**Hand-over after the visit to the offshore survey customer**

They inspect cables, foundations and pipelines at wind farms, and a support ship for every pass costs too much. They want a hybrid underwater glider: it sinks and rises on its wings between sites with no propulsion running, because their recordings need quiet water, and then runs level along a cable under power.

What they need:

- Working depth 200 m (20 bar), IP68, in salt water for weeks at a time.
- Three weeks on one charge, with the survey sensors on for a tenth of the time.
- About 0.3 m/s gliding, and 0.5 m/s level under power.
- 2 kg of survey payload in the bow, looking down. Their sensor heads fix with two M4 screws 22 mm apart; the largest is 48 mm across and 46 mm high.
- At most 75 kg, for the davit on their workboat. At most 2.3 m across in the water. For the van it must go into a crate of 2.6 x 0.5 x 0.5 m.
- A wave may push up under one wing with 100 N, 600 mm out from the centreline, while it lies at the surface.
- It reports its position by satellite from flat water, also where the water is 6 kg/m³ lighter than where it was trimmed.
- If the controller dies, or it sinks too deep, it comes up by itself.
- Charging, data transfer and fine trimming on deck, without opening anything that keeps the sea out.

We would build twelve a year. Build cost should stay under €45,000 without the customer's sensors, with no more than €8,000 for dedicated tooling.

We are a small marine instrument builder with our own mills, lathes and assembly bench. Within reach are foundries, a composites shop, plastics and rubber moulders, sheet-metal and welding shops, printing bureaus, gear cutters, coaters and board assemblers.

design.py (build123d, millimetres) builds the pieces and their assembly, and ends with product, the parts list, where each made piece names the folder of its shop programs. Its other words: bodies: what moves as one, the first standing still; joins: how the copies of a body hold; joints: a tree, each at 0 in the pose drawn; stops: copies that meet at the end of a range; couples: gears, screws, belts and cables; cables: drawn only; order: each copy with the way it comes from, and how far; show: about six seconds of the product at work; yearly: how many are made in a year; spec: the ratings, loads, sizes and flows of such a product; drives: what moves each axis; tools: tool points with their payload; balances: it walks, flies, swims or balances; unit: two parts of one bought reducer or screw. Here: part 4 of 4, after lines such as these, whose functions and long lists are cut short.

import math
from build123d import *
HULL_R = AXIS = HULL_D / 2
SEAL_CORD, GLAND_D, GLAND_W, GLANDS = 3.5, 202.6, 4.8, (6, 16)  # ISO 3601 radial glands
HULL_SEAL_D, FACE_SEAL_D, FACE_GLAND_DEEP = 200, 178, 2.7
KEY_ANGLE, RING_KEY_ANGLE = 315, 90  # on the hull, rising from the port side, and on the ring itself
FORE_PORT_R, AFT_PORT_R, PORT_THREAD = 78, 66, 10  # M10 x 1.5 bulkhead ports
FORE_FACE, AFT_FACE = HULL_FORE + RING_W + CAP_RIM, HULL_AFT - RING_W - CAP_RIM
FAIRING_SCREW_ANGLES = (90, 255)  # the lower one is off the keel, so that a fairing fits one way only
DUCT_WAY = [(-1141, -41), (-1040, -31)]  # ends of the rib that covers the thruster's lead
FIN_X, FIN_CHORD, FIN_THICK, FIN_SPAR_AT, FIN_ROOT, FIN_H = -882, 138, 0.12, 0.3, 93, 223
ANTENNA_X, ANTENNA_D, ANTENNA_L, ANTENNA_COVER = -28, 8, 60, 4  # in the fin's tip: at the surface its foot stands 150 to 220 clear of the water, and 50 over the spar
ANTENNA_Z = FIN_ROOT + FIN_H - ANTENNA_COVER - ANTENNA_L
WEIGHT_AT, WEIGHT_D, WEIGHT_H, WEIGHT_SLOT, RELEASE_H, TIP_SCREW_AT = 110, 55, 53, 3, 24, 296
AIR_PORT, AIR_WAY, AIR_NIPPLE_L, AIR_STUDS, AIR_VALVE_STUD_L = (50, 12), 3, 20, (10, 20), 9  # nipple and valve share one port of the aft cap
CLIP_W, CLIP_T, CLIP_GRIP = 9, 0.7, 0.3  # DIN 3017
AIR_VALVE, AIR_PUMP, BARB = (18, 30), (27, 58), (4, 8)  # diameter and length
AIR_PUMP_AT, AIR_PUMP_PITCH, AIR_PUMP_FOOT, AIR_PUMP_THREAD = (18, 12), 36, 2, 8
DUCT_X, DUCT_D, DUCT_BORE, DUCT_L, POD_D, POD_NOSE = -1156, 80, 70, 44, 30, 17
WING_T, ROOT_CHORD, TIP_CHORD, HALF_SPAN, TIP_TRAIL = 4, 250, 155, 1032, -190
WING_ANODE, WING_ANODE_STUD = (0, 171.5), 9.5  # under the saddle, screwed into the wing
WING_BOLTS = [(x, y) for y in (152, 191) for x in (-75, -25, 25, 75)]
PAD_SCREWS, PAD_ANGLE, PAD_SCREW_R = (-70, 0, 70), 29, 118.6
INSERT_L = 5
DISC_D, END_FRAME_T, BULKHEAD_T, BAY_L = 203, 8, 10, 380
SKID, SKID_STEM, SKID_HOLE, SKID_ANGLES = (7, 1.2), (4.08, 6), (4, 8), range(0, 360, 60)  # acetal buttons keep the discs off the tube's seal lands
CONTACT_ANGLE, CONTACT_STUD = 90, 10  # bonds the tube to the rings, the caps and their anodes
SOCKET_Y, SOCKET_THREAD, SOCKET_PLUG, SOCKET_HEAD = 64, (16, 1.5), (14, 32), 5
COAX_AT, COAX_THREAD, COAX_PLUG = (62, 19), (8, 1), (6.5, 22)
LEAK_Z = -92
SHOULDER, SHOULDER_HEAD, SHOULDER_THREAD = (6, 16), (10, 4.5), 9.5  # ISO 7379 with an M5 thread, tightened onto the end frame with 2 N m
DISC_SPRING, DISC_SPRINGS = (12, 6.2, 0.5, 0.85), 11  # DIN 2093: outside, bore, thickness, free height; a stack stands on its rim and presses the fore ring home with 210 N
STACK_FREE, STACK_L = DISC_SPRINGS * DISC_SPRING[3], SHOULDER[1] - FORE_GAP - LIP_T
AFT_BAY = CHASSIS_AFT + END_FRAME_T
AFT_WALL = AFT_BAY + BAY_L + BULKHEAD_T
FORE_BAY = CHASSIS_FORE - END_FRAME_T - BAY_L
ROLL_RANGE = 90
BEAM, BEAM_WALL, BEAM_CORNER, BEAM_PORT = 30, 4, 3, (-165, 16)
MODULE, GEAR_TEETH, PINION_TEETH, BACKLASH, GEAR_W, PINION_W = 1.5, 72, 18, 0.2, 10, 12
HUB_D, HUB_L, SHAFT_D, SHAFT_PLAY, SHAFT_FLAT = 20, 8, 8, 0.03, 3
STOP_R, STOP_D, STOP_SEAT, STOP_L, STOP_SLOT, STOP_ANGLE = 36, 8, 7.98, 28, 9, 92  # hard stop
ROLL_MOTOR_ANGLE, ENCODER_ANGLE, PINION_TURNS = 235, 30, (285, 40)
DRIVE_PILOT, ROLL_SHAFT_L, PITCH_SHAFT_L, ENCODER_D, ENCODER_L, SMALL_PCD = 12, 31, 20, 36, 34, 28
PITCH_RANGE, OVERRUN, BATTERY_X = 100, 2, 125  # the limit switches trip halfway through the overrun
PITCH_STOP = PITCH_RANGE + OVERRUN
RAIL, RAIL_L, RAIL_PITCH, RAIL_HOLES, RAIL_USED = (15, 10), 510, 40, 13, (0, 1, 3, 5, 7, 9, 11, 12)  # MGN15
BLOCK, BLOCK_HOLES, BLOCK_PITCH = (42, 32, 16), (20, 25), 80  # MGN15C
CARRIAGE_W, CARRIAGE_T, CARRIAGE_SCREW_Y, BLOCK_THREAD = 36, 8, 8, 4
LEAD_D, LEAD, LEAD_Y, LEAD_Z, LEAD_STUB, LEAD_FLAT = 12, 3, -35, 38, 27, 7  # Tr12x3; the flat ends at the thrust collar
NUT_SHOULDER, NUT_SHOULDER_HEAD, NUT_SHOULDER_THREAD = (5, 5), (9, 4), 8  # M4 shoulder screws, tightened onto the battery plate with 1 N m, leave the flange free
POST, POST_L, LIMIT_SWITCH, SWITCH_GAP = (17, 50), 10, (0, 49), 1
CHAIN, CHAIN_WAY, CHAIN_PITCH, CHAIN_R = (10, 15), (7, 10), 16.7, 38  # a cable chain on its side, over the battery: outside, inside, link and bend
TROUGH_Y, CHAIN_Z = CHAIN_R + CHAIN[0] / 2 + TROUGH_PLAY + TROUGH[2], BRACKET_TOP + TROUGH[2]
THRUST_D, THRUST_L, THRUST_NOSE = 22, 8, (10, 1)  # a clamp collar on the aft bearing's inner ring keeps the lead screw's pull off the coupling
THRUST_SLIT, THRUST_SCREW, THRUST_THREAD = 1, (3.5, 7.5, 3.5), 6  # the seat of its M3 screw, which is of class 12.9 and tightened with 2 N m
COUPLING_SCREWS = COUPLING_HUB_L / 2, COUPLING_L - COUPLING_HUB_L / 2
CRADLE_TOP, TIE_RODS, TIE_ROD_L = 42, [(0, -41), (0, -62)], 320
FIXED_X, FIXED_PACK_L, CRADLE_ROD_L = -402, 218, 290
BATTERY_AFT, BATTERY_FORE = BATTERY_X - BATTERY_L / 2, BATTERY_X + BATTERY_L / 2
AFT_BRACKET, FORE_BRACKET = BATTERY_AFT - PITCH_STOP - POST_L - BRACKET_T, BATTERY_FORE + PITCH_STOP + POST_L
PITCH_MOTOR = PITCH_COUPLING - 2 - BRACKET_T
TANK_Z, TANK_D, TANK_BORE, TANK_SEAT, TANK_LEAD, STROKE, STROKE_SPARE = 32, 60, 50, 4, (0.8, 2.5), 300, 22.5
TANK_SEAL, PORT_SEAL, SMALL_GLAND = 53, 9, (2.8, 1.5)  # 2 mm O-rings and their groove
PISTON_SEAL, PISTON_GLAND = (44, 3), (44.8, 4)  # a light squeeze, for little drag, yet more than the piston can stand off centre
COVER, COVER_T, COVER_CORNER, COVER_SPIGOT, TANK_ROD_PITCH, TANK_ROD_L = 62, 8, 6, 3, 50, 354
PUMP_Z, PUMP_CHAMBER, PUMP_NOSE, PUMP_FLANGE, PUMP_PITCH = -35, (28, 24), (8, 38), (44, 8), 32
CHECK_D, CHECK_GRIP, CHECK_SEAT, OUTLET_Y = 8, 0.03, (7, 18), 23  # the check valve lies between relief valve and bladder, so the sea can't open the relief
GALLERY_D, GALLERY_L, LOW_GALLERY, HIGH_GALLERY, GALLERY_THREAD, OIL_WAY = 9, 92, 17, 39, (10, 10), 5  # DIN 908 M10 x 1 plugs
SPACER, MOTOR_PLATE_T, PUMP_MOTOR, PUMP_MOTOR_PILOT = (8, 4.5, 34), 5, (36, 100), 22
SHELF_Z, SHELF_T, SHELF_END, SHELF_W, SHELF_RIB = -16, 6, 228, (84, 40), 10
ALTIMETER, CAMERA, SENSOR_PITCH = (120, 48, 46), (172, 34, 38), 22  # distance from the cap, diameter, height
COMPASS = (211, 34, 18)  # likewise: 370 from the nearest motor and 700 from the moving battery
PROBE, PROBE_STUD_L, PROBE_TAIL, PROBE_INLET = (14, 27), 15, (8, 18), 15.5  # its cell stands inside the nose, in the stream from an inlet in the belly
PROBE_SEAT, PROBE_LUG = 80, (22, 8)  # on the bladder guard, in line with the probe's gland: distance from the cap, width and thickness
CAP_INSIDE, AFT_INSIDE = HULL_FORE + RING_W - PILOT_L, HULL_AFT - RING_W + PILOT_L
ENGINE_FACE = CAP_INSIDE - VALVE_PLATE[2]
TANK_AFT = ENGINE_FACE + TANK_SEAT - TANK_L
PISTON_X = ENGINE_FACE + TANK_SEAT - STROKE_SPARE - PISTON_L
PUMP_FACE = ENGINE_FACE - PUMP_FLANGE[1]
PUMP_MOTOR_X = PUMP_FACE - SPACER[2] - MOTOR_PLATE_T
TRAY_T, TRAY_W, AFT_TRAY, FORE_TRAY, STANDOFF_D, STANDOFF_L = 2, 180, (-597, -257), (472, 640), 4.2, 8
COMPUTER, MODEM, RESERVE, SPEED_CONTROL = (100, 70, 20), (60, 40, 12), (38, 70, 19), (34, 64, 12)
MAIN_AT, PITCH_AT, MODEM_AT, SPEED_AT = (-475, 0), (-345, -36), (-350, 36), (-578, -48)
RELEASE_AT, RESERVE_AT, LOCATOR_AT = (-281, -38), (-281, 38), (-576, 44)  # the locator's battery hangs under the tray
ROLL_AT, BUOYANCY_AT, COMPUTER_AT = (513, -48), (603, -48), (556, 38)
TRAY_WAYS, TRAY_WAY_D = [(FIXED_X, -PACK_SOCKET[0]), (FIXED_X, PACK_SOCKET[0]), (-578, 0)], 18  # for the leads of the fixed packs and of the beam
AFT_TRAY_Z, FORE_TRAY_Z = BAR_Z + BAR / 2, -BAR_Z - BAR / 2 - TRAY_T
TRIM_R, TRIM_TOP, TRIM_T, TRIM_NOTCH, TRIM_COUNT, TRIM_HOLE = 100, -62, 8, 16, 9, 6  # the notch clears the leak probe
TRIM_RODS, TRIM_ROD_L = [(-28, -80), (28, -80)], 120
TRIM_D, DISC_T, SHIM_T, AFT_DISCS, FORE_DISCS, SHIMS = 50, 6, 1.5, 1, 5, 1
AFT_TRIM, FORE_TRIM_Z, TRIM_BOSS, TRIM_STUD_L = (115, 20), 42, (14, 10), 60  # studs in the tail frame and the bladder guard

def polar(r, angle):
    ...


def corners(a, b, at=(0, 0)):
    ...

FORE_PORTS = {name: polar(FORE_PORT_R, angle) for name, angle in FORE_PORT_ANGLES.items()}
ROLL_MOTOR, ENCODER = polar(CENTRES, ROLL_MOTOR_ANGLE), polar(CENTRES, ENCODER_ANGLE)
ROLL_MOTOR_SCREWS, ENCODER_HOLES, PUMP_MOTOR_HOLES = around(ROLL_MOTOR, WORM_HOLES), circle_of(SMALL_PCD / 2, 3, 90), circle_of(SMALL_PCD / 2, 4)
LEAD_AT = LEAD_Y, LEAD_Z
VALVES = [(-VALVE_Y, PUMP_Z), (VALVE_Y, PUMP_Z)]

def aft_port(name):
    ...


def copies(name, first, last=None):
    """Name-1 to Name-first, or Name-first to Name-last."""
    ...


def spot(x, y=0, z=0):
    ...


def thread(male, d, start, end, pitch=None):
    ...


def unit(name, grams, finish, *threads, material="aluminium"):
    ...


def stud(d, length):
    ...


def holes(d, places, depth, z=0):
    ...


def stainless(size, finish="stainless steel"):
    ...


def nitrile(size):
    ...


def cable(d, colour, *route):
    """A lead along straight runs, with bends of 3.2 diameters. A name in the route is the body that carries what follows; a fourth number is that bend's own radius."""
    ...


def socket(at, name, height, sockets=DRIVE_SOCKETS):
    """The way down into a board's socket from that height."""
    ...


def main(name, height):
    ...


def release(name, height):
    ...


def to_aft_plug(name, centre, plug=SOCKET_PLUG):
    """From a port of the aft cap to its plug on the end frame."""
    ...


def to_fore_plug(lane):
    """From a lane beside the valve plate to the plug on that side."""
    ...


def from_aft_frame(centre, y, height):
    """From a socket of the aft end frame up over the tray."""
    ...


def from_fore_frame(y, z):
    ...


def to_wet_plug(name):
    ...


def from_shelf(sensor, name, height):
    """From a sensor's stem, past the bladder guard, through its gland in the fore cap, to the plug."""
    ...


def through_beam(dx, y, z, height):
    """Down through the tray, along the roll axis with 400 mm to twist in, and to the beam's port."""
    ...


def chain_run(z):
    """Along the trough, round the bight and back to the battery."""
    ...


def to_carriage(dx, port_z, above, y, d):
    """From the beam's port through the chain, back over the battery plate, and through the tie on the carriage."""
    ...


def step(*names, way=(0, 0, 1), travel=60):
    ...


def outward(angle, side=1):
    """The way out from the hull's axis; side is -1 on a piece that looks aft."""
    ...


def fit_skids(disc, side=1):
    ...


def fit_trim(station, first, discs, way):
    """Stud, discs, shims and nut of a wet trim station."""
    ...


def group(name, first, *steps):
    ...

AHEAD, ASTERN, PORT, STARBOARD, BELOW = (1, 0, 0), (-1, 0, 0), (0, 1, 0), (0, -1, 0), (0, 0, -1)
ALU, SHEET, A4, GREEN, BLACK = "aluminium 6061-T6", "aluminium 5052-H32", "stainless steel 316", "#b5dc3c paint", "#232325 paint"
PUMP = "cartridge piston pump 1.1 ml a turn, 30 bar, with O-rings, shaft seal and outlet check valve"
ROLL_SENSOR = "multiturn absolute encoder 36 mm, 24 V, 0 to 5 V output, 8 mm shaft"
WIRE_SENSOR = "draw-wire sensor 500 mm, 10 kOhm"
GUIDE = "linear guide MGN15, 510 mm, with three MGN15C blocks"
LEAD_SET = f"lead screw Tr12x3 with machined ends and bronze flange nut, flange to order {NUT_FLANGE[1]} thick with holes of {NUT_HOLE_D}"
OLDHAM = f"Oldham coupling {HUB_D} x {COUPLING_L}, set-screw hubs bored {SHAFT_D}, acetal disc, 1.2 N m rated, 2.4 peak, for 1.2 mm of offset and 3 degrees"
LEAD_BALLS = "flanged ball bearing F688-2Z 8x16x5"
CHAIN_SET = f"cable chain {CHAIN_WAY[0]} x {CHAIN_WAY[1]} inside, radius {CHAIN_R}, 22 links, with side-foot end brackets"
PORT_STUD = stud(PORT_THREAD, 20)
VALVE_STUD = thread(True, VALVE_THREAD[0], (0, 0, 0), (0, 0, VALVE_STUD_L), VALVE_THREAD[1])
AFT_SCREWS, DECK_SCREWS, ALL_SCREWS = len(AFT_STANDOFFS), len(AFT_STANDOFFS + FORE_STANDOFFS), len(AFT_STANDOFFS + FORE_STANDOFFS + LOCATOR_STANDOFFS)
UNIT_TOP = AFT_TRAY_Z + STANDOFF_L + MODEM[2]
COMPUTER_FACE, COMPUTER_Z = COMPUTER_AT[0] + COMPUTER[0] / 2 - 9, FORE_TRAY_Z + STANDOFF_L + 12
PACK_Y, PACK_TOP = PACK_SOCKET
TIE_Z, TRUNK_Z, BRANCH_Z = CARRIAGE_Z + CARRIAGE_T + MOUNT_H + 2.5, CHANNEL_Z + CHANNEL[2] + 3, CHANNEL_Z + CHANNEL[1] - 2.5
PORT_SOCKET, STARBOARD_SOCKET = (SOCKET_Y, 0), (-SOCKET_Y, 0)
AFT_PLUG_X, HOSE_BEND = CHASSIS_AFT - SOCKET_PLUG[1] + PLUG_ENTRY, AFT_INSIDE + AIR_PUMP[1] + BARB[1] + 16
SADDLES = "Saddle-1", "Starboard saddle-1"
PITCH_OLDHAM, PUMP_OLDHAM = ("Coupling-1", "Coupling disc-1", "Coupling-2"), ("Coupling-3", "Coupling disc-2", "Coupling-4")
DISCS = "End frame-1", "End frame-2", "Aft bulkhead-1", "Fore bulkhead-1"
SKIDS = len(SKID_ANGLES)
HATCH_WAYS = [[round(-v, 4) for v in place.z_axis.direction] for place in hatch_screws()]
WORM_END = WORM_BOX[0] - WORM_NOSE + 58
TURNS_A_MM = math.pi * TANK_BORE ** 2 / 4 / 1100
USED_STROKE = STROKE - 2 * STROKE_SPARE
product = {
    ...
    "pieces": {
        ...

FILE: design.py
        "Pump": unit(PUMP, 170, "blackened steel", material="steel"), "Pump shaft": unit(PUMP, 10, "steel", material="steel"),
        "Roll encoder": unit(ROLL_SENSOR, 80, "#1c1c1e anodised", *holes(3, ENCODER_HOLES, 8)), "Encoder shaft": unit(ROLL_SENSOR, 16, "steel", material="steel"),
        "Draw-wire sensor": unit(WIRE_SENSOR, 60, "blue anodised aluminium", stud(10, 7)), "Wire anchor": unit(WIRE_SENSOR, 2, "brass", stud(4, 8), material="brass"),
        "Solenoid valve": unit("cartridge solenoid valve 2/2, normally closed, 24 V 8 W, 50 bar, with O-rings", 160, "black plastic", VALVE_STUD, material="steel"),
        "Relief valve": unit("cartridge relief valve 30 bar, with O-rings", 55, "brass", VALVE_STUD, material="brass"),
        "Check valve": unit(f"press-in insert check valve {CHECK_D} mm with expansion pin, 0.3 bar to open, 200 bar, soft seat", 3, "stainless steel", material=A4),
        "Air pump": unit("diaphragm air pump 24 V 5 W, 2 l/min, 0.8 bar, vents when stopped, on its foot", 65, "zinc steel"),
        "Air valve": unit("miniature solenoid valve 2/2, normally closed, 24 V 2 W, tight to 35 bar, M10 stud with O-ring, hose barb", 45, "stainless steel",
                          stud(PORT_THREAD, AIR_VALVE_STUD_L), material=A4),
        "Air nipple": unit(f"bulkhead nipple M10, bore {AIR_WAY}, with an O-ring on each face of its hexagon", 43, "stainless steel", stud(PORT_THREAD, AIR_STUDS[0]),
                           thread(True, PORT_THREAD, (0, 0, AIR_NIPPLE_L), (0, 0, AIR_NIPPLE_L + AIR_STUDS[1])), material=A4),
        "Hose clip": unit(f"worm-drive hose clip DIN 3017, 70 to 90 x {CLIP_W}, W5", 26, "stainless steel", material=A4),
        "Shoulder screw": unit("shoulder screw ISO 7379 {} x {}, M5".format(*SHOULDER), 7.5, "stainless steel", stud(5, SHOULDER_THREAD), material=A4),
        "Lead nut screw": unit("socket shoulder screw {} x {}, M4".format(*NUT_SHOULDER), 3.5, "stainless steel", stud(4, NUT_SHOULDER_THREAD), material=A4),
        "Disc spring stack": unit("stack of {} disc springs DIN 2093 {} x {} x {} in series, free length {:g}, fitted {:g}, 210 N".format(DISC_SPRINGS, *DISC_SPRING[:3], STACK_FREE, STACK_L),
                                  4, "stainless steel", material="stainless spring steel 301"),
        "Gallery plug": unit("screw plug DIN 908 M10x1 with NBR seal", 7, "stainless steel", thread(True, GALLERY_THREAD[0], (0, 0, 0), (0, 0, -8), 1), material=A4),
        "Rail": unit(GUIDE, 540, "steel", material="steel"), "Rail block": unit(GUIDE, 59, "steel", *holes(3, corners(*BLOCK_HOLES), BLOCK_THREAD, BLOCK[2]), material="steel"),
        "Lead screw": unit(LEAD_SET, 380, "steel", material="steel"), "Lead nut": unit(LEAD_SET, 110, "bronze", material="bronze"),
        "Coupling": unit(OLDHAM, 5.6, "clear anodised aluminium", thread(False, 4, (HUB_D / 2, 0, COUPLING_SCREWS[0]), (SHAFT_D / 2, 0, COUPLING_SCREWS[0]))),
        "Coupling disc": unit(OLDHAM, 1.6, "black plastic", material="acetal (POM)"),
        "Thrust collar": unit(f"one-piece clamp collar {SHAFT_D} x {THRUST_D} x {THRUST_L} with a nose for a bearing's inner ring, holds 1 kN", 16, "blackened steel",
                              thread(False, 3, (-THRUST_SLIT / 2, *THRUST_SCREW[1:]), (-THRUST_THREAD, *THRUST_SCREW[1:])), material="steel"),
        "Roll bearing outer": {"bought": "BEARING 6805"}, "Roll bearing inner": {"bought": "BEARING 6805"},
        "Screw bearing outer": unit(LEAD_BALLS, 3, "steel", material="steel"), "Screw bearing inner": unit(LEAD_BALLS, 1, "steel", material="steel"),
        "Stop post": unit("hexagon spacer M4 x 10, male", 4, "brass", stud(4, 8), material="brass"),
        "Limit switch": unit("inductive proximity switch M8x1, 24 V, NPN, 2 mm range on all metals, with lock nut", 12, "nickel", thread(True, 8, (0, 0, 0), (0, 0, -20), 1), material="brass"),
        **{name: unit(f"Li-ion battery pack {size}, with fuse, protection, charge switch, thermistor, bolted cell holders, rigid end caps and keyed XT60 plug", grams, "#2a5fb8 plastic", material="PVC")
           for name, size, grams in (("Battery pack", "7S8P 21700, 25.2 V 40 Ah", 4150), ("Fixed battery pack", "7S6P 21700, 25.2 V 30 Ah", 3110))},
        "Payload computer": unit("payload computer module with isolated CAN, Ethernet, camera and probe inputs, 18 to 36 V 10 W", 220, "#1c1c1e anodised"),
        "Modem": unit("Iridium and GNSS modem and tracker 5 V 1 W, with a backup input 6 to 12 V; it reports its position by itself when its host falls silent", 45, "zinc steel"),
        **{name: unit("primary lithium battery 3 x CR123A, 9 V 1.5 Ah, with fuse and protection, in a screw-down holder", 75, "orange plastic", material="PC")
           for name in ("Emergency battery", "Locator battery")},
        "Speed controller": unit("brushless speed controller 12 to 36 V 20 A, limited to 7 A", 40, "red anodised aluminium"),
        "Antenna": unit("potted Iridium and GNSS helix antenna, lead with wet-mate coaxial plug", 15, "black plastic", material="PC"),
        **{name: unit(kind, grams, "#1c1c1e anodised", *holes(4, [(0, -SENSOR_PITCH / 2), (0, SENSOR_PITCH / 2)], 8))
           for name, kind, grams in (("Altimeter", "echo sounder altimeter 200 kHz with RS-485, 9 to 36 V 2 W, 300 m", 190), ("Camera", "subsea camera 9 to 36 V 2 W, 300 m", 85),
                                     ("Compass", "subsea attitude and compass sensor with RS-485, 9 to 36 V 0.3 W, 300 m", 35))},
        "Conductivity probe": unit("potted conductivity and temperature sensor with an open cell, 300 m, M10 stud, lead with wet-mate plug", 25, "grey plastic",
                                   stud(PORT_THREAD, PROBE_STUD_L), material="acetal (POM)"),
        "Depth sensor": unit("pressure sensor 30 bar, M10 bulkhead with O-ring", 15, "red anodised aluminium", PORT_STUD),
        "Over-depth switch": unit("pressure switch, closes at 24 bar, proof 60 bar, M10 bulkhead with O-ring", 40, "stainless steel", PORT_STUD, material=A4),
        "Main switch": unit("sealed three-pole rotary switch 30 V 5 A with long knob, M10 bulkhead with O-ring", 36, "red anodised aluminium", PORT_STUD),
        "Charging socket": unit("keyed wet-mate service socket, 9 poles: charge 5 A, Ethernet and console, with dummy plug, M10 bulkhead with O-ring", 55, "black rubber", PORT_STUD, material=A4),
        **{name: unit(f"keyed miniature wet-mate socket, {poles}, with its plug, M10 bulkhead with O-ring", 30, "black rubber", PORT_STUD, material=A4)
           for name, poles in (("Thruster socket", "3 poles 10 A"), ("Antenna socket", "coaxial 50 Ohm"), ("Release socket", "2 poles 3 A"))},
        **{name: unit(kind, grams, "nickel", thread(True, d, (0, 0, 0), (0, 0, -END_FRAME_T), pitch), material="brass") for name, kind, grams, (d, pitch) in (
            ("Frame socket", "keyed push-pull panel socket M16x1.5 with its elbow plug, power and signal poles, 10 A", 45, SOCKET_THREAD),
            ("Coax socket", "coaxial panel socket M8x1 with its elbow plug, 50 Ohm", 10, COAX_THREAD))},
        "Bonding contact": unit("sprung earthing pin M4 with rolling ball tip, 3 mm stroke, 3 N", 1.2, "stainless steel", stud(4, CONTACT_STUD), material=A4),
        "Skid": unit(f"press-in acetal glide button {SKID[0]} x {SKID[1]} for a {SKID_HOLE[0]} mm hole", 0.2, "white plastic", material="acetal (POM)"),
        "Chain anchor": unit(CHAIN_SET, 25, "black plastic", material="PA6"), "Chain driver": unit(CHAIN_SET, 20, "black plastic", material="PA6"),
        "Vent valve": unit("vent and relief valve 20 kPa, M10 bulkhead with O-ring", 16, "blue anodised aluminium", PORT_STUD),
        "Penetrator": unit("compression cable gland for 4 to 5 mm cable, subsea penetrator M10 with O-ring", 20, "stainless steel", PORT_STUD, material=A4),
        "Leak probe": unit("leak sensor probe M5", 3, "white plastic", stud(5, 6), material="PC"),
        "Beam grommet": unit(f"cable grommet for a {BEAM_PORT[1]} mm hole in a {BEAM_WALL} mm wall", 1, "black rubber", material="rubber EPDM"),
        "Tray grommet": unit(f"cable grommet for an {TRAY_WAY_D} mm hole in {TRAY_T} mm sheet", 1, "black rubber", material="rubber EPDM"),
        "Tie mount": unit("screw-on cable tie mount M4, with its tie", 3, "white plastic", material="PA6"),
        "Anode": unit("zinc pencil anode 14 x 22, M5 stud", 30, "zinc", stud(5, 8), material="zinc"),
        "Wing anode": unit("zinc button anode 19 x 5, M5 stud", 13, "zinc", stud(5, WING_ANODE_STUD), material="zinc"),
        "Weight release": unit("burn-wire release 9 V 0.5 A with its own cathode, M6 studs, lead with wet-mate plug", 25, "yellow plastic", thread(True, 6, (0, 0, 0), (0, 0, 10)),
                               thread(True, 6, (0, 0, -RELEASE_H), (0, 0, -RELEASE_H - 10)), material="acetal (POM)"),

        "Hull O-ring": nitrile(f"{HULL_SEAL_D}x{SEAL_CORD}"), "Cap O-ring": nitrile(f"{FACE_SEAL_D}x{SEAL_CORD}"), "Piston O-ring": nitrile("{}x{}".format(*PISTON_SEAL)),
        "Port O-ring": nitrile(f"{PORT_SEAL}x2"), "Reservoir O-ring": nitrile(f"{TANK_SEAL}x2"),
        **{name: stainless(f"ISO4762 {size}") for name, size in {
            "Ring screw": "M5x16", "Cap screw": "M5x16", "Fairing screw": "M4x12", "Tip screw": "M5x25", "Tail frame screw": "M5x20", "Thruster screw": "M3x12",
            "Bar screw": "M5x20", "Rod screw": "M5x20", "Trunnion screw": "M4x10", "Worm motor screw": "M4x16", "Encoder screw": "M3x16", "Rail screw": "M3x10",
            "Block screw": "M3x8", "Carriage screw": "M4x20", "Bracket screw": "M4x12", "Fore bracket screw": "M4x20",
            "Valve plate screw": "M5x60", "Pump screw": "M4x55", "Pump motor screw": "M3x10", "Guard screw": "M4x16", "Sensor screw": "M4x12",
            "Air pump screw": "M3x8", "Board screw": "M3x6", "Tie mount screw": "M4x10", "Channel screw": "M3x6", "Anchor screw": "M4x12", "Trough screw": "M4x8", "Driver screw": "M4x10"}.items()},
        "Fin screw": stainless("ISO4762 M4x16", "blackened steel"), "Saddle screw": stainless("ISO10642 M4x8", "blackened steel"),
        "Wing screw": stainless("ISO10642 M4x16", "blackened steel"), "Wing insert": stainless(f"INSERT M4x{INSERT_L}", "blackened steel"),
        "Hatch screw": stainless("ISO10642 M4x8"), "Hatch insert": stainless(f"INSERT M4x{INSERT_L}"), "Key screw": stainless("ISO10642 M4x10"),
        "Trim insert": stainless(f"INSERT M5x{TRIM_BOSS[1]}"), "Trim stud": stainless(f"ROD M5x{TRIM_STUD_L}"), "Trim bolt": stainless(f"ROD M5x{TRIM_ROD_L}"),
        "End frame screw": stainless("ISO10642 M5x20"), "Tray screw": stainless("ISO7380 M4x8"), "Set screw": {"bought": "ISO4026 M4x6"}, "Collar screw": {"bought": "ISO4762 M3x8"},
        "Battery tie rod": stainless(f"ROD M5x{TIE_ROD_L}"), "Cradle tie rod": stainless(f"ROD M5x{CRADLE_ROD_L}"), "Reservoir tie rod": stainless(f"ROD M4x{TANK_ROD_L}"),
        "Tie rod nut": stainless("ISO7040 M5"), "Trim nut": stainless("ISO7040 M5"), "Reservoir nut": stainless("ISO10511 M4"), "Probe nut": stainless("ISO4035 M10"),
        "Roll stop": {"bought": f"ISO2338 {STOP_D}x{STOP_L}"}, "Standoff": {"bought": f"STANDOFF M3x{STANDOFF_L}"},
    },
    "bodies": {
        "hull": ["Hull tube-1"],
        "beam": ["Beam-1", "Beam grommet-1", "Roll gear-1", "Rail-1", "Motor bracket-1", "Pitch motor-1", *copies("Trunnion", 2), *copies("Trunnion screw", 4), *copies("Roll bearing inner", 2),
                 *copies("Rail screw", len(RAIL_USED)), *copies("Bearing bracket", 2), *copies("Screw bearing outer", 3), *copies("Stop post", 2),
                 *copies("Bracket screw", 8), *copies("Fore bracket screw", 4), *copies("Worm motor screw", 5, 8),
                 "Cable liner-1", "Chain trough-1", "Chain anchor-1", "Anchor screw-1", "Trough screw-1"],
        "battery": ["Carriage-1", "Lead nut-1", "Tie mount-1", "Tie mount screw-1", *copies("Rail block", 3), *copies("Block screw", 12), *copies("Battery plate", 2), *copies("Carriage screw", 4),
                    *copies("Battery pack", 2), *copies("Battery tie rod", 2), *copies("Tie rod nut", 4), *copies("Limit switch", 2), *copies("Lead nut screw", 4), "Chain driver-1", "Driver screw-1"],
        "lead screw": ["Lead screw-1", "Thrust collar-1", "Collar screw-1", *PITCH_OLDHAM, "Pitch motor shaft-1", *copies("Screw bearing inner", 3), *copies("Set screw", 3, 4)],
        "roll pinion": ["Pinion-1", "Roll motor shaft-1", "Set screw-1"],
        "encoder pinion": ["Pinion-2", "Encoder shaft-1", "Set screw-2"],
        "pump rotor": ["Pump shaft-1", "Pump motor shaft-1", *PUMP_OLDHAM, *copies("Set screw", 5, 6)],
        "piston": ["Piston-1", "Piston O-ring-1", "Wire anchor-1"],
        "propeller": ["Propeller-1"],
    },

    "joins": [
        *[[pad, "Hull tube-1", "glue"] for pad in copies("Saddle pad", 4)],  # flexible marine epoxy, 0.2 thick: no screw pierces the pressure wall
        *[[insert, SADDLES[k // len(WING_BOLTS)], "press"] for k, insert in enumerate(copies("Wing insert", 2 * len(WING_BOLTS)))],
        *[[insert, "Tail fairing-1", "press"] for insert in copies("Hatch insert", 2)], ["Trim insert-1", "Bladder guard-1", "press"],
        *[[skid, DISCS[k // SKIDS], "press"] for k, skid in enumerate(copies("Skid", 4 * SKIDS))],
        ["Cable liner-1", "Trunnion-1", "press"], ["Check valve-1", "Valve plate-1", "press"],
        *[[standoff, "Fore tray-1" if AFT_SCREWS <= k < DECK_SCREWS else "Aft tray-1", "press"] for k, standoff in enumerate(copies("Standoff", ALL_SCREWS))],
        ["Beam grommet-1", "Beam-1", "snap"], *[[grommet, "Aft tray-1", "snap"] for grommet in copies("Tray grommet", len(TRAY_WAYS))],
        ["Hose clip-1", "Air bladder-1", "clamp"], ["Air bladder-1", "Air plug-1", "clamp"],
        ["Thrust collar-1", "Lead screw-1", "clamp"],  # pushed up to the bearing by hand, so that the screw has no end play and the balls no preload
        ["Antenna-1", "Fin-1", "glue"], ["Roll stop-1", "Fore bulkhead-1", "press"],
        ["Roll bearing outer-1", "Aft bulkhead-1", "press"], ["Roll bearing outer-2", "Fore bulkhead-1", "press"],
        ["Roll bearing inner-1", "Trunnion-1", "glue"],  # bearing retainer; the fore ring is a slip fit
        *[[f"Screw bearing outer-{k}", f"Bearing bracket-{b}", "press"] for k, b in ((1, 1), (2, 1), (3, 2))],
    ],
    "joints": [
        {"name": "buoyancy", "type": "slide", "on": "hull", "moves": "piston", "at": spot(PISTON_X, 0, TANK_Z), "axis": AHEAD, "range": [STROKE_SPARE - STROKE, STROKE_SPARE]},
        {"name": "pump", "type": "hinge", "on": "hull", "moves": "pump rotor", "at": spot(PUMP_FACE, 0, PUMP_Z), "axis": AHEAD},
        {"name": "roll", "type": "hinge", "on": "hull", "moves": "beam", "at": spot(AFT_WALL), "axis": AHEAD, "range": [-ROLL_RANGE, ROLL_RANGE]},
        {"name": "roll pinion", "type": "hinge", "on": "hull", "moves": "roll pinion", "at": spot(FORE_BAY, *ROLL_MOTOR), "axis": AHEAD},
        {"name": "encoder pinion", "type": "hinge", "on": "hull", "moves": "encoder pinion", "at": spot(FORE_BAY, *ENCODER), "axis": AHEAD},
        {"name": "pitch", "type": "slide", "on": "beam", "moves": "battery", "at": spot(BATTERY_X, 0, BEAM / 2 + 7), "axis": AHEAD, "range": [-PITCH_STOP, PITCH_STOP]},
        {"name": "lead screw", "type": "hinge", "on": "beam", "moves": "lead screw", "at": spot(AFT_BRACKET, *LEAD_AT), "axis": AHEAD},
        {"name": "propeller", "type": "hinge", "on": "hull", "moves": "propeller", "at": spot(DUCT_X - DUCT_L / 2), "axis": AHEAD},
    ],
    "stops": [
        {"joint": "buoyancy", "at": STROKE_SPARE, "between": ["Piston-1", "Valve plate-1"]},
        {"joint": "buoyancy", "at": STROKE_SPARE - STROKE, "between": ["Piston-1", "Reservoir cover-1"]},
        {"joint": "pitch", "at": -PITCH_STOP, "between": ["Battery plate-1", "Stop post-1"]},
        {"joint": "pitch", "at": PITCH_STOP, "between": ["Battery plate-2", "Stop post-2"]},
    ],
    "couples": [
        {"follows": "roll pinion", "drive": "roll", "ratio": -GEAR_TEETH / PINION_TEETH, "between": ["Pinion-1", "Roll gear-1"]},
        {"follows": "encoder pinion", "drive": "roll", "ratio": -GEAR_TEETH / PINION_TEETH, "between": ["Pinion-2", "Roll gear-1"]},
        {"follows": "lead screw", "drive": "pitch", "ratio": -360 / LEAD, "between": ["Lead screw-1", "Lead nut-1"], "unit": True},
    ],
    "drives": [
        # No axis has a brake: the shut valve holds the oil, and the worms lock themselves
        {"joint": "buoyancy", "by": ["Reservoir-1", "Piston-1"], "rated": 70, "peak": 125, "speed": 4.4, "brake": True},
        {"joint": "pump", "by": ["Pump motor-1", "Pump motor shaft-1"], "rated": 0.5, "peak": 0.9, "speed": 2820},
        {"joint": "roll", "by": ["Roll motor-1", "Roll motor shaft-1"], "rated": 9, "peak": 14, "speed": 15, "brake": True},
        {"joint": "pitch", "by": ["Pitch motor-1", "Pitch motor shaft-1"], "rated": 300, "peak": 600, "speed": 5, "brake": True},
        {"joint": "propeller", "by": ["Thruster-1", "Propeller-1"], "rated": 0.3, "peak": 0.5, "speed": 21000},
    ],
    "tools": [{"on": "Bladder guard-1", "at": spot(FORE_FACE + ALTIMETER[0], 0, SHELF_Z), "payload_kg": 2}],
    # 24 V bus (21 to 29.4 V): four fused packs in parallel. On the main board each lead has a 15 A fuse, then come the 15 A main fuse and the switching transistors.
    # The main switch in the aft cap cuts every drive. The drive boards pulse motors and solenoid down to 24 V; all else on the bus is rated for 36 V.
    #   Thruster 6.3 A (7.5 A fuse): speed controller, throttle from the main board, lead through frame socket, aft cap, wet-mate socket and tail.
    #   Trunk (24 V and CAN, 5 A fuse) in the channel along the top of the hull:
    #     Drive board-2: roll motor 0.5 A, limited to 0.8 A, and roll encoder.
    #     Drive board-3: pump motor 1.7 A, limited to 3.2 A, solenoid valve 0.35 A, draw-wire sensor and fore leak probe.
    #     Only CAN goes on from Drive board-3, to the payload computer's isolated port. Nothing wet hangs on the trunk.
    #   Payload branch (1.5 A fuse, switched by the controller), in the same channel: payload computer 0.5 A, with camera and conductivity probe.
    #   Sensor branch (0.5 A fuse, switched by the controller, with an RS-485 line of its own, clamped by TVS diodes at its socket), in the same channel: altimeter and compass, 0.1 A.
    #     With the payload on for a tenth of the time the glider takes about 5 W, and the packs last a month.
    #   Air branch (1 A fuse): air pump 0.2 A and air valve 0.1 A, each pulsed down to 24 V by a transistor on the main board, lead through the starboard frame socket.
    #     The barometer on the main board reads the hull's vacuum: it warns of a leak, and its fall of 20 mbar tells that the air bladder is full.
    #   Pitch bus (3 A fuse): Drive board-1, with pitch motor 0.9 A, limited to 1.6 A, its encoder and both limit switches, leads through the hollow beam and the chain.
    #   The three drive boards are alike: solder jumpers set each H-bridge's limit, and the sockets that an axis doesn't need stay empty.
    # 5 V, 1 A, from the main board: modem. 3.3 V, 0.5 A, on each board: controller, CAN, RS-485, barometer, depth sensor, Hall encoder, draw-wire sensor, leak probes.
    # 9 V, 0.5 A, from the emergency battery, isolated from the bus and armed by the main switch's second pole: the release board. It switches both poles of the burn wire,
    #   at once on the controller's drop line (a leak, a failed pump) or when the over-depth switch closes at 24 bar, and when the heartbeat has been missing for ten minutes.
    # 9 V, 0.15 A, from the locator battery, armed by the main switch's third pole: the modem's backup input. With the bus or the controller dead it sends its position
    #   every half hour, for three weeks.
    # The service socket in the aft cap brings out charging (5 A fuse), the payload computer's Ethernet and the main board's console.
    # Each cap's leads end in plugs on its end frame, 30 to 60 mm inside the ring; thruster, antenna and release plug into the aft cap through the hatch.
    "cables": [
        *[cable(5, "red", (FIXED_X, s * PACK_Y, PACK_TOP), (FIXED_X, s * PACK_Y, 80), *main(name, 80)) for s, name in ((-1, "starboard pack"), (1, "port pack"))],
        cable(5, "red", *main("moving pack", 90)[::-1], *through_beam(-3, 0, -2.7, 90), *to_carriage(0, -2.7, -2.2, -4.7, 5),
              (BATTERY_X, -4.7, TIE_Z), (BATTERY_X, -PACK_Y, TIE_Z), (BATTERY_X, -PACK_Y, PACK_TOP)),
        cable(5, "red", "battery", *[(BATTERY_X, y, z) for y, z in ((PACK_Y, PACK_TOP), (PACK_Y, TIE_Z), (-PACK_Y, TIE_Z), (-PACK_Y, PACK_TOP))]),  # the other arm of a moulded Y
        cable(4, "black", *socket(PITCH_AT, "motor", 72)[::-1], (-385, -12, 85), *through_beam(3, -2.2, 2.3, 85), (BEAM_PORT[0] - 2.2, 52, 2.3), (PITCH_MOTOR - 18, 77, 8), (PITCH_MOTOR - 18, 77, LEAD_Z),
              (PITCH_MOTOR - 18, LEAD_Y + WORM_END, LEAD_Z)),
        cable(3, "grey", *socket(PITCH_AT, "switches", 85)[::-1], (-380, 8, 85), *through_beam(3, 2.4, 1.9, 85), *to_carriage(2.4, 1.9, 2.4, 0.3, 3),
              (BATTERY_X - 14, 0.3, LIMIT_SWITCH[1] - 2), (BATTERY_FORE - 21, 0.3, LIMIT_SWITCH[1] - 2)),
        cable(3, "grey", "battery", (BATTERY_AFT + 21, 0.3, LIMIT_SWITCH[1]), (BATTERY_AFT + 40, 0.3, LIMIT_SWITCH[1]), (BATTERY_AFT + 70, 0.3, TIE_Z), (BATTERY_X - 30, 0.3, TIE_Z),
              (BATTERY_X - 14, 0.3, LIMIT_SWITCH[1] - 2), (BATTERY_FORE - 21, 0.3, LIMIT_SWITCH[1] - 2)),
        {**cable(CHAIN[0], "black", "beam", *chain_run(CHAIN_Z + CHAIN[1] / 2)), "finish": "black plastic"},  # the chain's moving links
        {**cable(0.5, "grey", (TANK_AFT - 1, 0, TANK_Z), "piston", (PISTON_X - 3, 0, TANK_Z)), "finish": "steel"},  # the draw-wire
        cable(5, "black", *main("pitch bus", 74)[::-1], (-411, -45, 74), *socket(PITCH_AT, "bus in", 74)),
        cable(6, "black", *main("trunk", 84)[::-1], (-340, -7, TRUNK_Z), (FORE_BAY + 12, -7, TRUNK_Z), *socket(ROLL_AT, "bus in", 62)),
        cable(5, "blue", *from_aft_frame(PORT_SOCKET, 22, 92), (-340, 7, TRUNK_Z), (FORE_BAY + 20, 7, TRUNK_Z), (520, 55, 62), (520, 55, COMPUTER_Z + 8)),  # Ethernet
        cable(4, "red", *main("payload", 94)[::-1], (-385, 2.2, 101), (-340, 2.2, 101), (-300, 2.2, BRANCH_Z), (FORE_BAY + 50, 2.2, BRANCH_Z), (545, 58, 62), (545, 58, COMPUTER_Z + 8)),
        cable(4, "grey", *main("sensors", 94)[::-1], (-370, -2, 101), (-340, -2, 101), (-300, -2, BRANCH_Z), (FORE_BAY + 70, -2, BRANCH_Z), (600, -58, 60), *from_fore_frame(-SOCKET_Y + 3, 3)[::-1]),
        cable(5, "black", *socket(ROLL_AT, "bus out", -18)[::-1], *socket(BUOYANCY_AT, "bus in", -18)),
        cable(4, "black", *socket(BUOYANCY_AT, "bus out", -22)[::-1], (632, 12, COMPUTER_Z), (COMPUTER_FACE, 12, COMPUTER_Z)),  # CAN
        cable(4, "black", (FORE_BAY + 18, ROLL_MOTOR[0] + WORM_END, ROLL_MOTOR[1]), (FORE_BAY + 18, 73, ROLL_MOTOR[1]), (FORE_BAY + 18, 73, -16), (FORE_BAY + 40, -20, -16), *socket(ROLL_AT, "motor", -16)),
        cable(3, "grey", (FORE_BAY + ENCODER_L, *ENCODER), (490, *ENCODER), (495, 50, -8), *socket(ROLL_AT, "sensor", -8)),
        cable(3, "grey", (FORE_BAY + BAY_L - 15, 0, LEAK_Z), (715, 0, LEAK_Z), (660, -29, -66), (645, -29, -24), *socket(BUOYANCY_AT, "switches", -24)),
        cable(3, "grey", (AFT_BAY + 15, 0, LEAK_Z), (AFT_BAY + 32, 0, LEAK_Z), (AFT_BAY + 30, -76, -30), (AFT_BAY + 18, -74, 20), (AFT_BAY + 18, -60, 70), *main("leak", 70)),
        cable(5, "red", *main("thruster", 84)[::-1], (SPEED_AT[0], -32, 84), (SPEED_AT[0], -32, UNIT_TOP)),
        cable(3, "grey", *main("throttle", 77)[::-1], (SPEED_AT[0] + 10, -40, 77), (SPEED_AT[0] + 10, -40, UNIT_TOP)),
        cable(3, "grey", *main("modem", 76)[::-1], (*MODEM_AT, 76), (*MODEM_AT, UNIT_TOP)),
        cable(3, "grey", *main("heartbeat", 80)[::-1], *release("heartbeat", 80)),  # with the drop line
        *[cable(1.6, colour, (RESERVE_AT[0] + dx, RESERVE_AT[1], UNIT_TOP + RESERVE[2] - MODEM[2]), (RESERVE_AT[0] + dx, RESERVE_AT[1], 84), *[(x + dx, y, z) for x, y, z in release("battery", 84)])
          for colour, dx in (("red", -1.25), ("black", 1.25))],

        # Bow: from the engine and the wet sensors to the plugs, and from the sockets to the boards
        cable(4, "black", (PUMP_MOTOR_X - PUMP_MOTOR[1], 0, PUMP_Z), (656, 0, PUMP_Z), (656, -58, -25), *to_fore_plug((-58, -25))),
        cable(3, "black", (ENGINE_FACE - 48, *VALVES[1]), (758, *VALVES[1]), (758, 58, -22), *to_fore_plug((58, -22))),
        cable(3, "grey", (TANK_AFT - 24, -18, TANK_Z), (TANK_AFT - 24, -40, TANK_Z), (760, -40, TANK_Z), (790, -57, 35), *to_fore_plug((-57, 35))),
        *[cable(4, "black", *from_shelf(sensor, name, height)) for sensor, name, height in ((ALTIMETER, "altimeter", 11), (CAMERA, "camera", 11), (COMPASS, "compass", 16))],
        cable(4, "black", (FORE_FACE + PROBE_SEAT - PROBE_STUD_L - PROBE_TAIL[1], *FORE_PORTS["probe"]), *to_fore_plug(FORE_PORTS["probe"])),
        cable(4, "black", *from_fore_frame(-SOCKET_Y - 3, -3), *socket(BUOYANCY_AT, "motor", -3)),
        cable(3, "black", *from_fore_frame(SOCKET_Y - 3, -3), (638, SOCKET_Y - 3, -3), (638, -50, -12), *socket(BUOYANCY_AT, "valve", -12)),
        cable(3, "grey", *from_fore_frame(-SOCKET_Y - 3, 3), (620, -SOCKET_Y, 3), *socket(BUOYANCY_AT, "sensor", -8)),
        *[cable(d, colour, *from_fore_frame(SOCKET_Y + 3, z), (630, y, COMPUTER_Z), (COMPUTER_FACE, y, COMPUTER_Z)) for d, colour, y, z in ((4, "black", 48, -3), (3, "grey", 60, 3))],

        # Stern: from the wet parts to the aft cap, from the cap to the plugs, and from the sockets to the boards
        cable(5, "black", (DUCT_X, 0, -42), *[(x, 0, z) for x, z in DUCT_WAY], (-1015, 18, -22), (-850, 40, -30), (-805, 40, -50), *to_wet_plug("thruster")),
        cable(4, "black", (FIN_X + ANTENNA_X, 0, ANTENNA_Z), (FIN_X + ANTENNA_X, 0, 58), (FIN_X + 20, 29, 58), *to_wet_plug("antenna")),
        cable(4, "yellow", (AFT_FACE - WEIGHT_AT, 10, -18), (AFT_FACE - WEIGHT_AT, 56, -18), *to_wet_plug("release")),
        *[cable(d, colour, *to_aft_plug(name, centre)) for name, d, colour, centre in (
            ("service", 5, "red", PORT_SOCKET), ("switch", 3, "grey", PORT_SOCKET), ("release", 4, "yellow", PORT_SOCKET),
            ("thruster", 5, "black", STARBOARD_SOCKET), ("depth", 3, "grey", STARBOARD_SOCKET), ("overdepth", 3, "grey", STARBOARD_SOCKET))],
        cable(4, "black", *to_aft_plug("antenna", COAX_AT, COAX_PLUG)),
        *[cable(2, "black", (AFT_PLUG_X, -y, z - body[0] / 2), (AFT_PLUG_X, -y, -18), (AFT_PLUG_X, -SOCKET_Y, -18), (AFT_PLUG_X, -SOCKET_Y, -SOCKET_PLUG[0] / 2))
          for (y, z), body in ((AIR_PORT, AIR_VALVE), (AIR_PUMP_AT, AIR_PUMP))],
        cable(5, "blue", (AFT_INSIDE + AIR_VALVE[1] + BARB[1], *aft_port("air")), (HOSE_BEND, *aft_port("air")), (HOSE_BEND, -AIR_PUMP_AT[0], AIR_PUMP_AT[1]),
              (AFT_INSIDE + AIR_PUMP[1] + BARB[1], -AIR_PUMP_AT[0], AIR_PUMP_AT[1])),  # the air hose, 3 x 5, pushed onto both barbs
        cable(3, "black", *from_aft_frame(STARBOARD_SOCKET, -10, 67), (-570, -10, 67), *main("air", 67)),
        *[cable(1.6, colour, (LOCATOR_AT[0], y, AFT_TRAY_Z + TRAY_T - STANDOFF_L - RESERVE[2]), (LOCATOR_AT[0], y, -5), (AFT_BAY + SOCKET_HEAD, y, -5))
          for colour, y in (("red", SOCKET_Y - 1.25), ("black", SOCKET_Y + 1.25))],
        cable(3, "red", *from_aft_frame(PORT_SOCKET, 46, 86), (MODEM_AT[0] + 12, 46, 86), (MODEM_AT[0] + 12, 46, UNIT_TOP)),  # the locator battery, back from the main switch
        cable(5, "black", *from_aft_frame(STARBOARD_SOCKET, -50, 82), (SPEED_AT[0] + 8, -50, 82), (SPEED_AT[0] + 8, -50, UNIT_TOP)),
        cable(4, "black", *from_aft_frame(COAX_AT, 30, 86), (-440, 14, 80), (-392, 36, 60), (MODEM_AT[0] - 21, 36, 60)),
        cable(5, "red", *from_aft_frame(PORT_SOCKET, 26, 74), *main("charge", 74)),
        cable(3, "grey", *from_aft_frame(PORT_SOCKET, 44, 70), *main("switch", 70)),
        cable(3, "grey", *from_aft_frame(PORT_SOCKET, 16, 79), *main("console", 79)),
        cable(3, "grey", *from_aft_frame(STARBOARD_SOCKET, -14, 72), *main("depth", 72)),
        *[cable(d, colour, *from_aft_frame(centre, y, 95), (-400, y, 95), *release(name, height)) for name, d, colour, centre, y, height in (
            ("burn", 4, "yellow", PORT_SOCKET, -8, 70), ("arm", 3, "grey", PORT_SOCKET, 12, 74), ("overdepth", 3, "grey", STARBOARD_SOCKET, -20, 78))],
    ],
    "order": [
        group("aft bracket", "Bearing bracket-1", step("Screw bearing outer-1", "Screw bearing inner-1", way=ASTERN), step("Screw bearing outer-2", "Screw bearing inner-2", way=AHEAD),
              step("Stop post-1", way=AHEAD)),
        group("fore bracket", "Bearing bracket-2", step("Screw bearing outer-3", "Screw bearing inner-3", way=ASTERN), step("Stop post-2", way=ASTERN)),
        group("pitch drive", "Motor bracket-1", step("Pitch motor-1", "Pitch motor shaft-1", way=ASTERN), step(copies("Worm motor screw", 5, 8), way=AHEAD)),
        group("attitude", "Beam-1",
              step("Beam grommet-1", way=PORT), step("Rail-1", copies("Rail block", 3)), step(copies("Rail screw", len(RAIL_USED))), step("Carriage-1"), step(copies("Block screw", 12)),
              step("Battery plate-1", way=ASTERN, travel=250), step(copies("Carriage screw", 2), way=ASTERN), step(copies("Battery pack", 2), way=AHEAD, travel=460),
              step("Battery plate-2", way=AHEAD, travel=180), step(copies("Carriage screw", 3, 4), way=AHEAD), step(copies("Battery tie rod", 2), way=AHEAD, travel=450),
              step(copies("Tie rod nut", 2), "Limit switch-1", way=ASTERN), step(copies("Tie rod nut", 3, 4), "Limit switch-2", way=AHEAD),
              step("Lead screw-1", "Lead nut-1", way=ASTERN, travel=650), step(copies("Lead nut screw", 4), way=ASTERN),
              step("@aft bracket", way=ASTERN, travel=130), step("Thrust collar-1", way=ASTERN, travel=90), step("Collar screw-1"),
              step(PITCH_OLDHAM, way=ASTERN, travel=90), step("@pitch drive", way=ASTERN, travel=80),
              step(copies("Bracket screw", 4), way=STARBOARD), step(copies("Bracket screw", 5, 8), way=PORT), step(copies("Set screw", 3, 4)),
              step("Trunnion-1", way=ASTERN), step("Cable liner-1", way=ASTERN), step(copies("Trunnion screw", 2), way=STARBOARD), step(copies("Trunnion screw", 3, 4), way=PORT),
              step("@fore bracket", way=AHEAD), {"group": "gear", "steps": [{"put": ["Trunnion-2"]}, step("Roll gear-1", way=ASTERN)]}, step("@gear", way=AHEAD),
              step(copies("Fore bracket screw", 2), way=STARBOARD), step(copies("Fore bracket screw", 3, 4), way=PORT),
              step("Tie mount-1", "Chain trough-1"), step("Chain anchor-1", "Chain driver-1"), step("Tie mount screw-1", "Anchor screw-1", "Trough screw-1", "Driver screw-1")),
        group("aft bulkhead", "Aft bulkhead-1", *fit_skids("Aft bulkhead-1"), step("Roll bearing outer-1", "Roll bearing inner-1", way=AHEAD),
              step(copies("Bay bar", 4), way=ASTERN), step(copies("Bar screw", 4), way=AHEAD)),
        group("roll drive", "Fore bulkhead-1", *fit_skids("Fore bulkhead-1"), step("Roll bearing outer-2", "Roll bearing inner-2", way=ASTERN), step("Roll stop-1", way=ASTERN),
              step("Roll motor-1", "Roll motor shaft-1", way=AHEAD), step("Roll encoder-1", "Encoder shaft-1", way=AHEAD),
              step(copies("Worm motor screw", 4), copies("Encoder screw", 3), way=ASTERN), step(copies("Pinion", 2), way=ASTERN),
              *[step(f"Set screw-{k}", way=(0, *polar(1, turn))) for k, turn in enumerate(PINION_TURNS, 1)],
              step(copies("Bay bar", 5, 8), way=AHEAD), step(copies("Bar screw", 5, 8), way=ASTERN)),
        group("aft frame", "End frame-1", *fit_skids("End frame-1", -1), step("Bonding contact-1"), step(copies("Frame socket", 2), "Coax socket-1", "Leak probe-1", way=AHEAD)),
        group("fore frame", "End frame-2", *fit_skids("End frame-2"), step("Bonding contact-2"), step(copies("Frame socket", 3, 4), "Leak probe-2", copies("Trim bolt", 2), way=ASTERN),
              *[step(plate, way=ASTERN, travel=130) for plate in copies("Trim plate", TRIM_COUNT)], step(copies("Trim nut", 2), way=ASTERN)),
        group("aft electronics", "Aft tray-1", step(copies("Standoff", AFT_SCREWS), way=BELOW), step(copies("Standoff", DECK_SCREWS + 1, ALL_SCREWS), copies("Tray grommet", len(TRAY_WAYS))),
              step("Locator battery-1", way=BELOW), step(copies("Board screw", DECK_SCREWS + 1, ALL_SCREWS), way=BELOW),
              step("Main board-1", "Drive board-1", "Release board-1", "Modem-1", "Emergency battery-1", "Speed controller-1"), step(copies("Board screw", AFT_SCREWS))),
        group("fore electronics", "Fore tray-1", step(copies("Standoff", AFT_SCREWS + 1, DECK_SCREWS), way=BELOW),
              step("Drive board-2", "Drive board-3", "Payload computer-1"), step(copies("Board screw", AFT_SCREWS + 1, DECK_SCREWS))),
        *[group(name, f"Seal ring-{k}", step(f"Hull O-ring-{2 * k - 1}", way=way), step(f"Hull O-ring-{2 * k}", way=way), step(f"Cap O-ring-{k}", way=[-v for v in way]),
                step(f"Index key-{k}", way=outward(KEY_ANGLE)), step(f"Key screw-{k}", way=outward(KEY_ANGLE)))
          for k, name, way in ((1, "aft ring", AHEAD), (2, "fore ring", ASTERN))],
        group("piston", "Piston-1", step("Piston O-ring-1", way=AHEAD), step("Wire anchor-1", way=ASTERN)),
        group("pump drive", "Motor plate-1", step("Pump motor-1", "Pump motor shaft-1", way=ASTERN), step(copies("Pump motor screw", 4), way=AHEAD)),
        group("bow", "Valve plate-1", step("Check valve-1", way=PORT), step("Gallery plug-4", way=PORT), step(copies("Gallery plug", 2), way=STARBOARD), step("Gallery plug-3"),
              step("Port O-ring-1", way=AHEAD), step("Fore cap-1", way=AHEAD),
              step(copies("Valve plate screw", 4), "Relief valve-1", "Solenoid valve-1", "Reservoir O-ring-1", way=ASTERN, travel=90),
              step("Pump-1", "Pump shaft-1", way=ASTERN, travel=90), step(PUMP_OLDHAM, copies("Pump spacer", 4), way=ASTERN), step("@pump drive", way=ASTERN),
              step(copies("Pump screw", 4), way=ASTERN, travel=160), step(copies("Set screw", 5, 6), way=BELOW),
              step("Reservoir-1", copies("Reservoir tie rod", 4), way=ASTERN, travel=200), step("@piston", way=ASTERN, travel=360), step("Reservoir cover-1", way=ASTERN),
              step(copies("Reservoir nut", 4), "Draw-wire sensor-1", way=ASTERN),
              step(copies("Penetrator", 4), "Anode-2", "Bladder-1", way=AHEAD), step("Bladder guard-1", way=AHEAD, travel=120), step("Trim insert-1", way=AHEAD, travel=160),
              step(copies("Guard screw", 6), way=AHEAD, travel=250), step("Altimeter-1", "Camera-1", "Compass-1", way=BELOW, travel=110), step(copies("Sensor screw", 6), travel=140),
              step("Conductivity probe-1", way=AHEAD), step("Probe nut-1", way=ASTERN, travel=35)),
        group("stern", "Aft cap-1", step("Thruster socket-1", "Antenna socket-1", "Release socket-1", "Charging socket-1", "Main switch-1", "Depth sensor-1", "Over-depth switch-1",
                                         "Vent valve-1", "Anode-1", "Air nipple-1", way=ASTERN),
              step("Air valve-1", way=AHEAD), step("Air pump-1", way=AHEAD), step(copies("Air pump screw", 2), way=AHEAD, travel=80)),
        group("air bladder", "Air plug-1", step("Air bladder-1", way=ASTERN), step("Hose clip-1", way=ASTERN, travel=230)),
        group("tail", "Tail fairing-1", *[step(insert, way=way) for insert, way in zip(copies("Hatch insert", 2), HATCH_WAYS)]),
        group("tip", "Tail tip-1", step("Thruster-1", "Propeller-1", travel=120), step(copies("Thruster screw", 4), way=BELOW)),
        group("fin", "Fin-1", step("Antenna-1", way=BELOW, travel=240)),

        {"put": ["@attitude"]}, step("@aft bulkhead", way=ASTERN), step("@roll drive", way=AHEAD),
        *[step(rod, way=(0, *polar(1, 45 + 90 * k))) for k, rod in enumerate(copies("Chassis rod", 4))],
        step(copies("Rod screw", 4), way=ASTERN, travel=420), step(copies("Rod screw", 5, 8), way=AHEAD, travel=420), step("Trunk channel-1"), step(copies("Channel screw", 2)),
        *[step(names, way=ASTERN, travel=420) for names in (copies("Cradle tie rod", 2), copies("Tie rod nut", 5, 6), "Battery cradle-1", copies("Fixed battery pack", 2),
                                                           "Battery cradle-2", copies("Tie rod nut", 7, 8))],
        step("@aft electronics", travel=100), step(copies("Tray screw", 6), travel=80), step("@fore electronics", way=AHEAD, travel=380), step(copies("Tray screw", 7, 10), way=BELOW, travel=80),
        step("@aft frame", way=ASTERN), step(copies("End frame screw", 4), way=ASTERN), step("@fore frame", way=AHEAD, travel=130), step(copies("End frame screw", 5, 8), way=AHEAD),
        step("@aft ring", way=ASTERN, travel=80), step(copies("Ring screw", 4), way=ASTERN, travel=90),
        step("Hull tube-1", way=AHEAD, travel=1520), step("@fore ring", way=AHEAD, travel=80), *[step(copies(name, 4), way=AHEAD, travel=90) for name in ("Disc spring stack", "Shoulder screw")],
        step("@bow", way=AHEAD, travel=460), step(copies("Cap screw", 7, 12), way=AHEAD, travel=280), step("@stern", way=ASTERN, travel=90), step(copies("Cap screw", 6), way=ASTERN, travel=90),
        step("@air bladder", way=ASTERN), step("Tail frame-1", way=ASTERN, travel=280), step(copies("Tail frame screw", 2), way=ASTERN, travel=330), step("Anode-3", way=PORT),
        *fit_trim(1, 1, AFT_DISCS, PORT), *fit_trim(2, AFT_DISCS + 1, FORE_DISCS, AHEAD),
        step("@tail", way=ASTERN, travel=330), step("Nose fairing-1", way=AHEAD, travel=260),
        *[step(f"Fairing screw-{k}", way=outward(angle, side)) for k, (side, angle) in enumerate(((s, a) for s in (-1, 1) for a in FAIRING_SCREW_ANGLES), 1)],
        step("Weight release-1", way=BELOW, travel=120), step("@tip", way=ASTERN), step("Tip screw-1", "Drop weight-1", way=BELOW, travel=90),
        step("Fin spar-1", travel=80), step("@fin", travel=130), step("Fin screw-1", travel=130),
        step("Hatch-1", way=PORT), *[step(screw, way=way) for screw, way in zip(copies("Hatch screw", 2), HATCH_WAYS)],
        *[item for k, s in ((0, 1), (1, -1)) for item in (
            *[step(f"Saddle pad-{n + 1}", way=outward(angle, s), travel=30) for n, angle in enumerate((PAD_ANGLE, -PAD_ANGLE), 2 * k)],
            group(f"saddle {k + 1}", SADDLES[k], step(copies("Wing insert", 8 * k + 1, 8 * k + 8))), step(f"@saddle {k + 1}", way=(0, s, 0)),
            *[step(copies(name, 3 * n + 1, 3 * n + 3), way=outward(angle, s), travel=30) for n, angle in enumerate((PAD_ANGLE, -PAD_ANGLE), 2 * k) for name in ("Saddle bush", "Saddle screw")],
            step(f"Wing-{k + 1}", way=(0, s, 0), travel=90), step(copies("Wing screw", 8 * k + 1, 8 * k + 8), f"Wing anode-{k + 1}", way=BELOW))],
    ],

    "show": [
        {"move": {"buoyancy": -USED_STROKE, "pitch": PITCH_RANGE}, "seconds": 1.5},
        {"move": {"roll": ROLL_RANGE, "propeller": 1080}, "seconds": 1, "steady": True},
        {"move": {"roll": -ROLL_RANGE, "pitch": 0, "propeller": 2700}, "seconds": 1.5, "steady": True},
        {"move": {"roll": 0, "pitch": -PITCH_RANGE, "buoyancy": 0, "pump": round(360 * TURNS_A_MM * USED_STROKE), "propeller": 4320}, "seconds": 1.5, "steady": True},
        {"move": {"pitch": 0, "propeller": 5040}, "seconds": 0.7, "steady": True},
    ],
    "spec": {
        "grams": 68000,  # an estimate: the mass of the sea water that it displaces
        "size": [2360, 2 * HALF_SPAN, AXIS + FIN_ROOT + FIN_H],
        "volts": 25.2, "watts": 240, "ip": 68,
        # The 20 bar act on the tube from outside; it buckles at 40
        "loads": [{"in": "Hull tube-1", "bar": 20}, {"on": "Wing-1", "newtons": 100, "way": [0, 0, 1], "at": spot(-50, 600, -WING_T / 2)}],  # 200 m of sea; a wave under a wing
    },
}
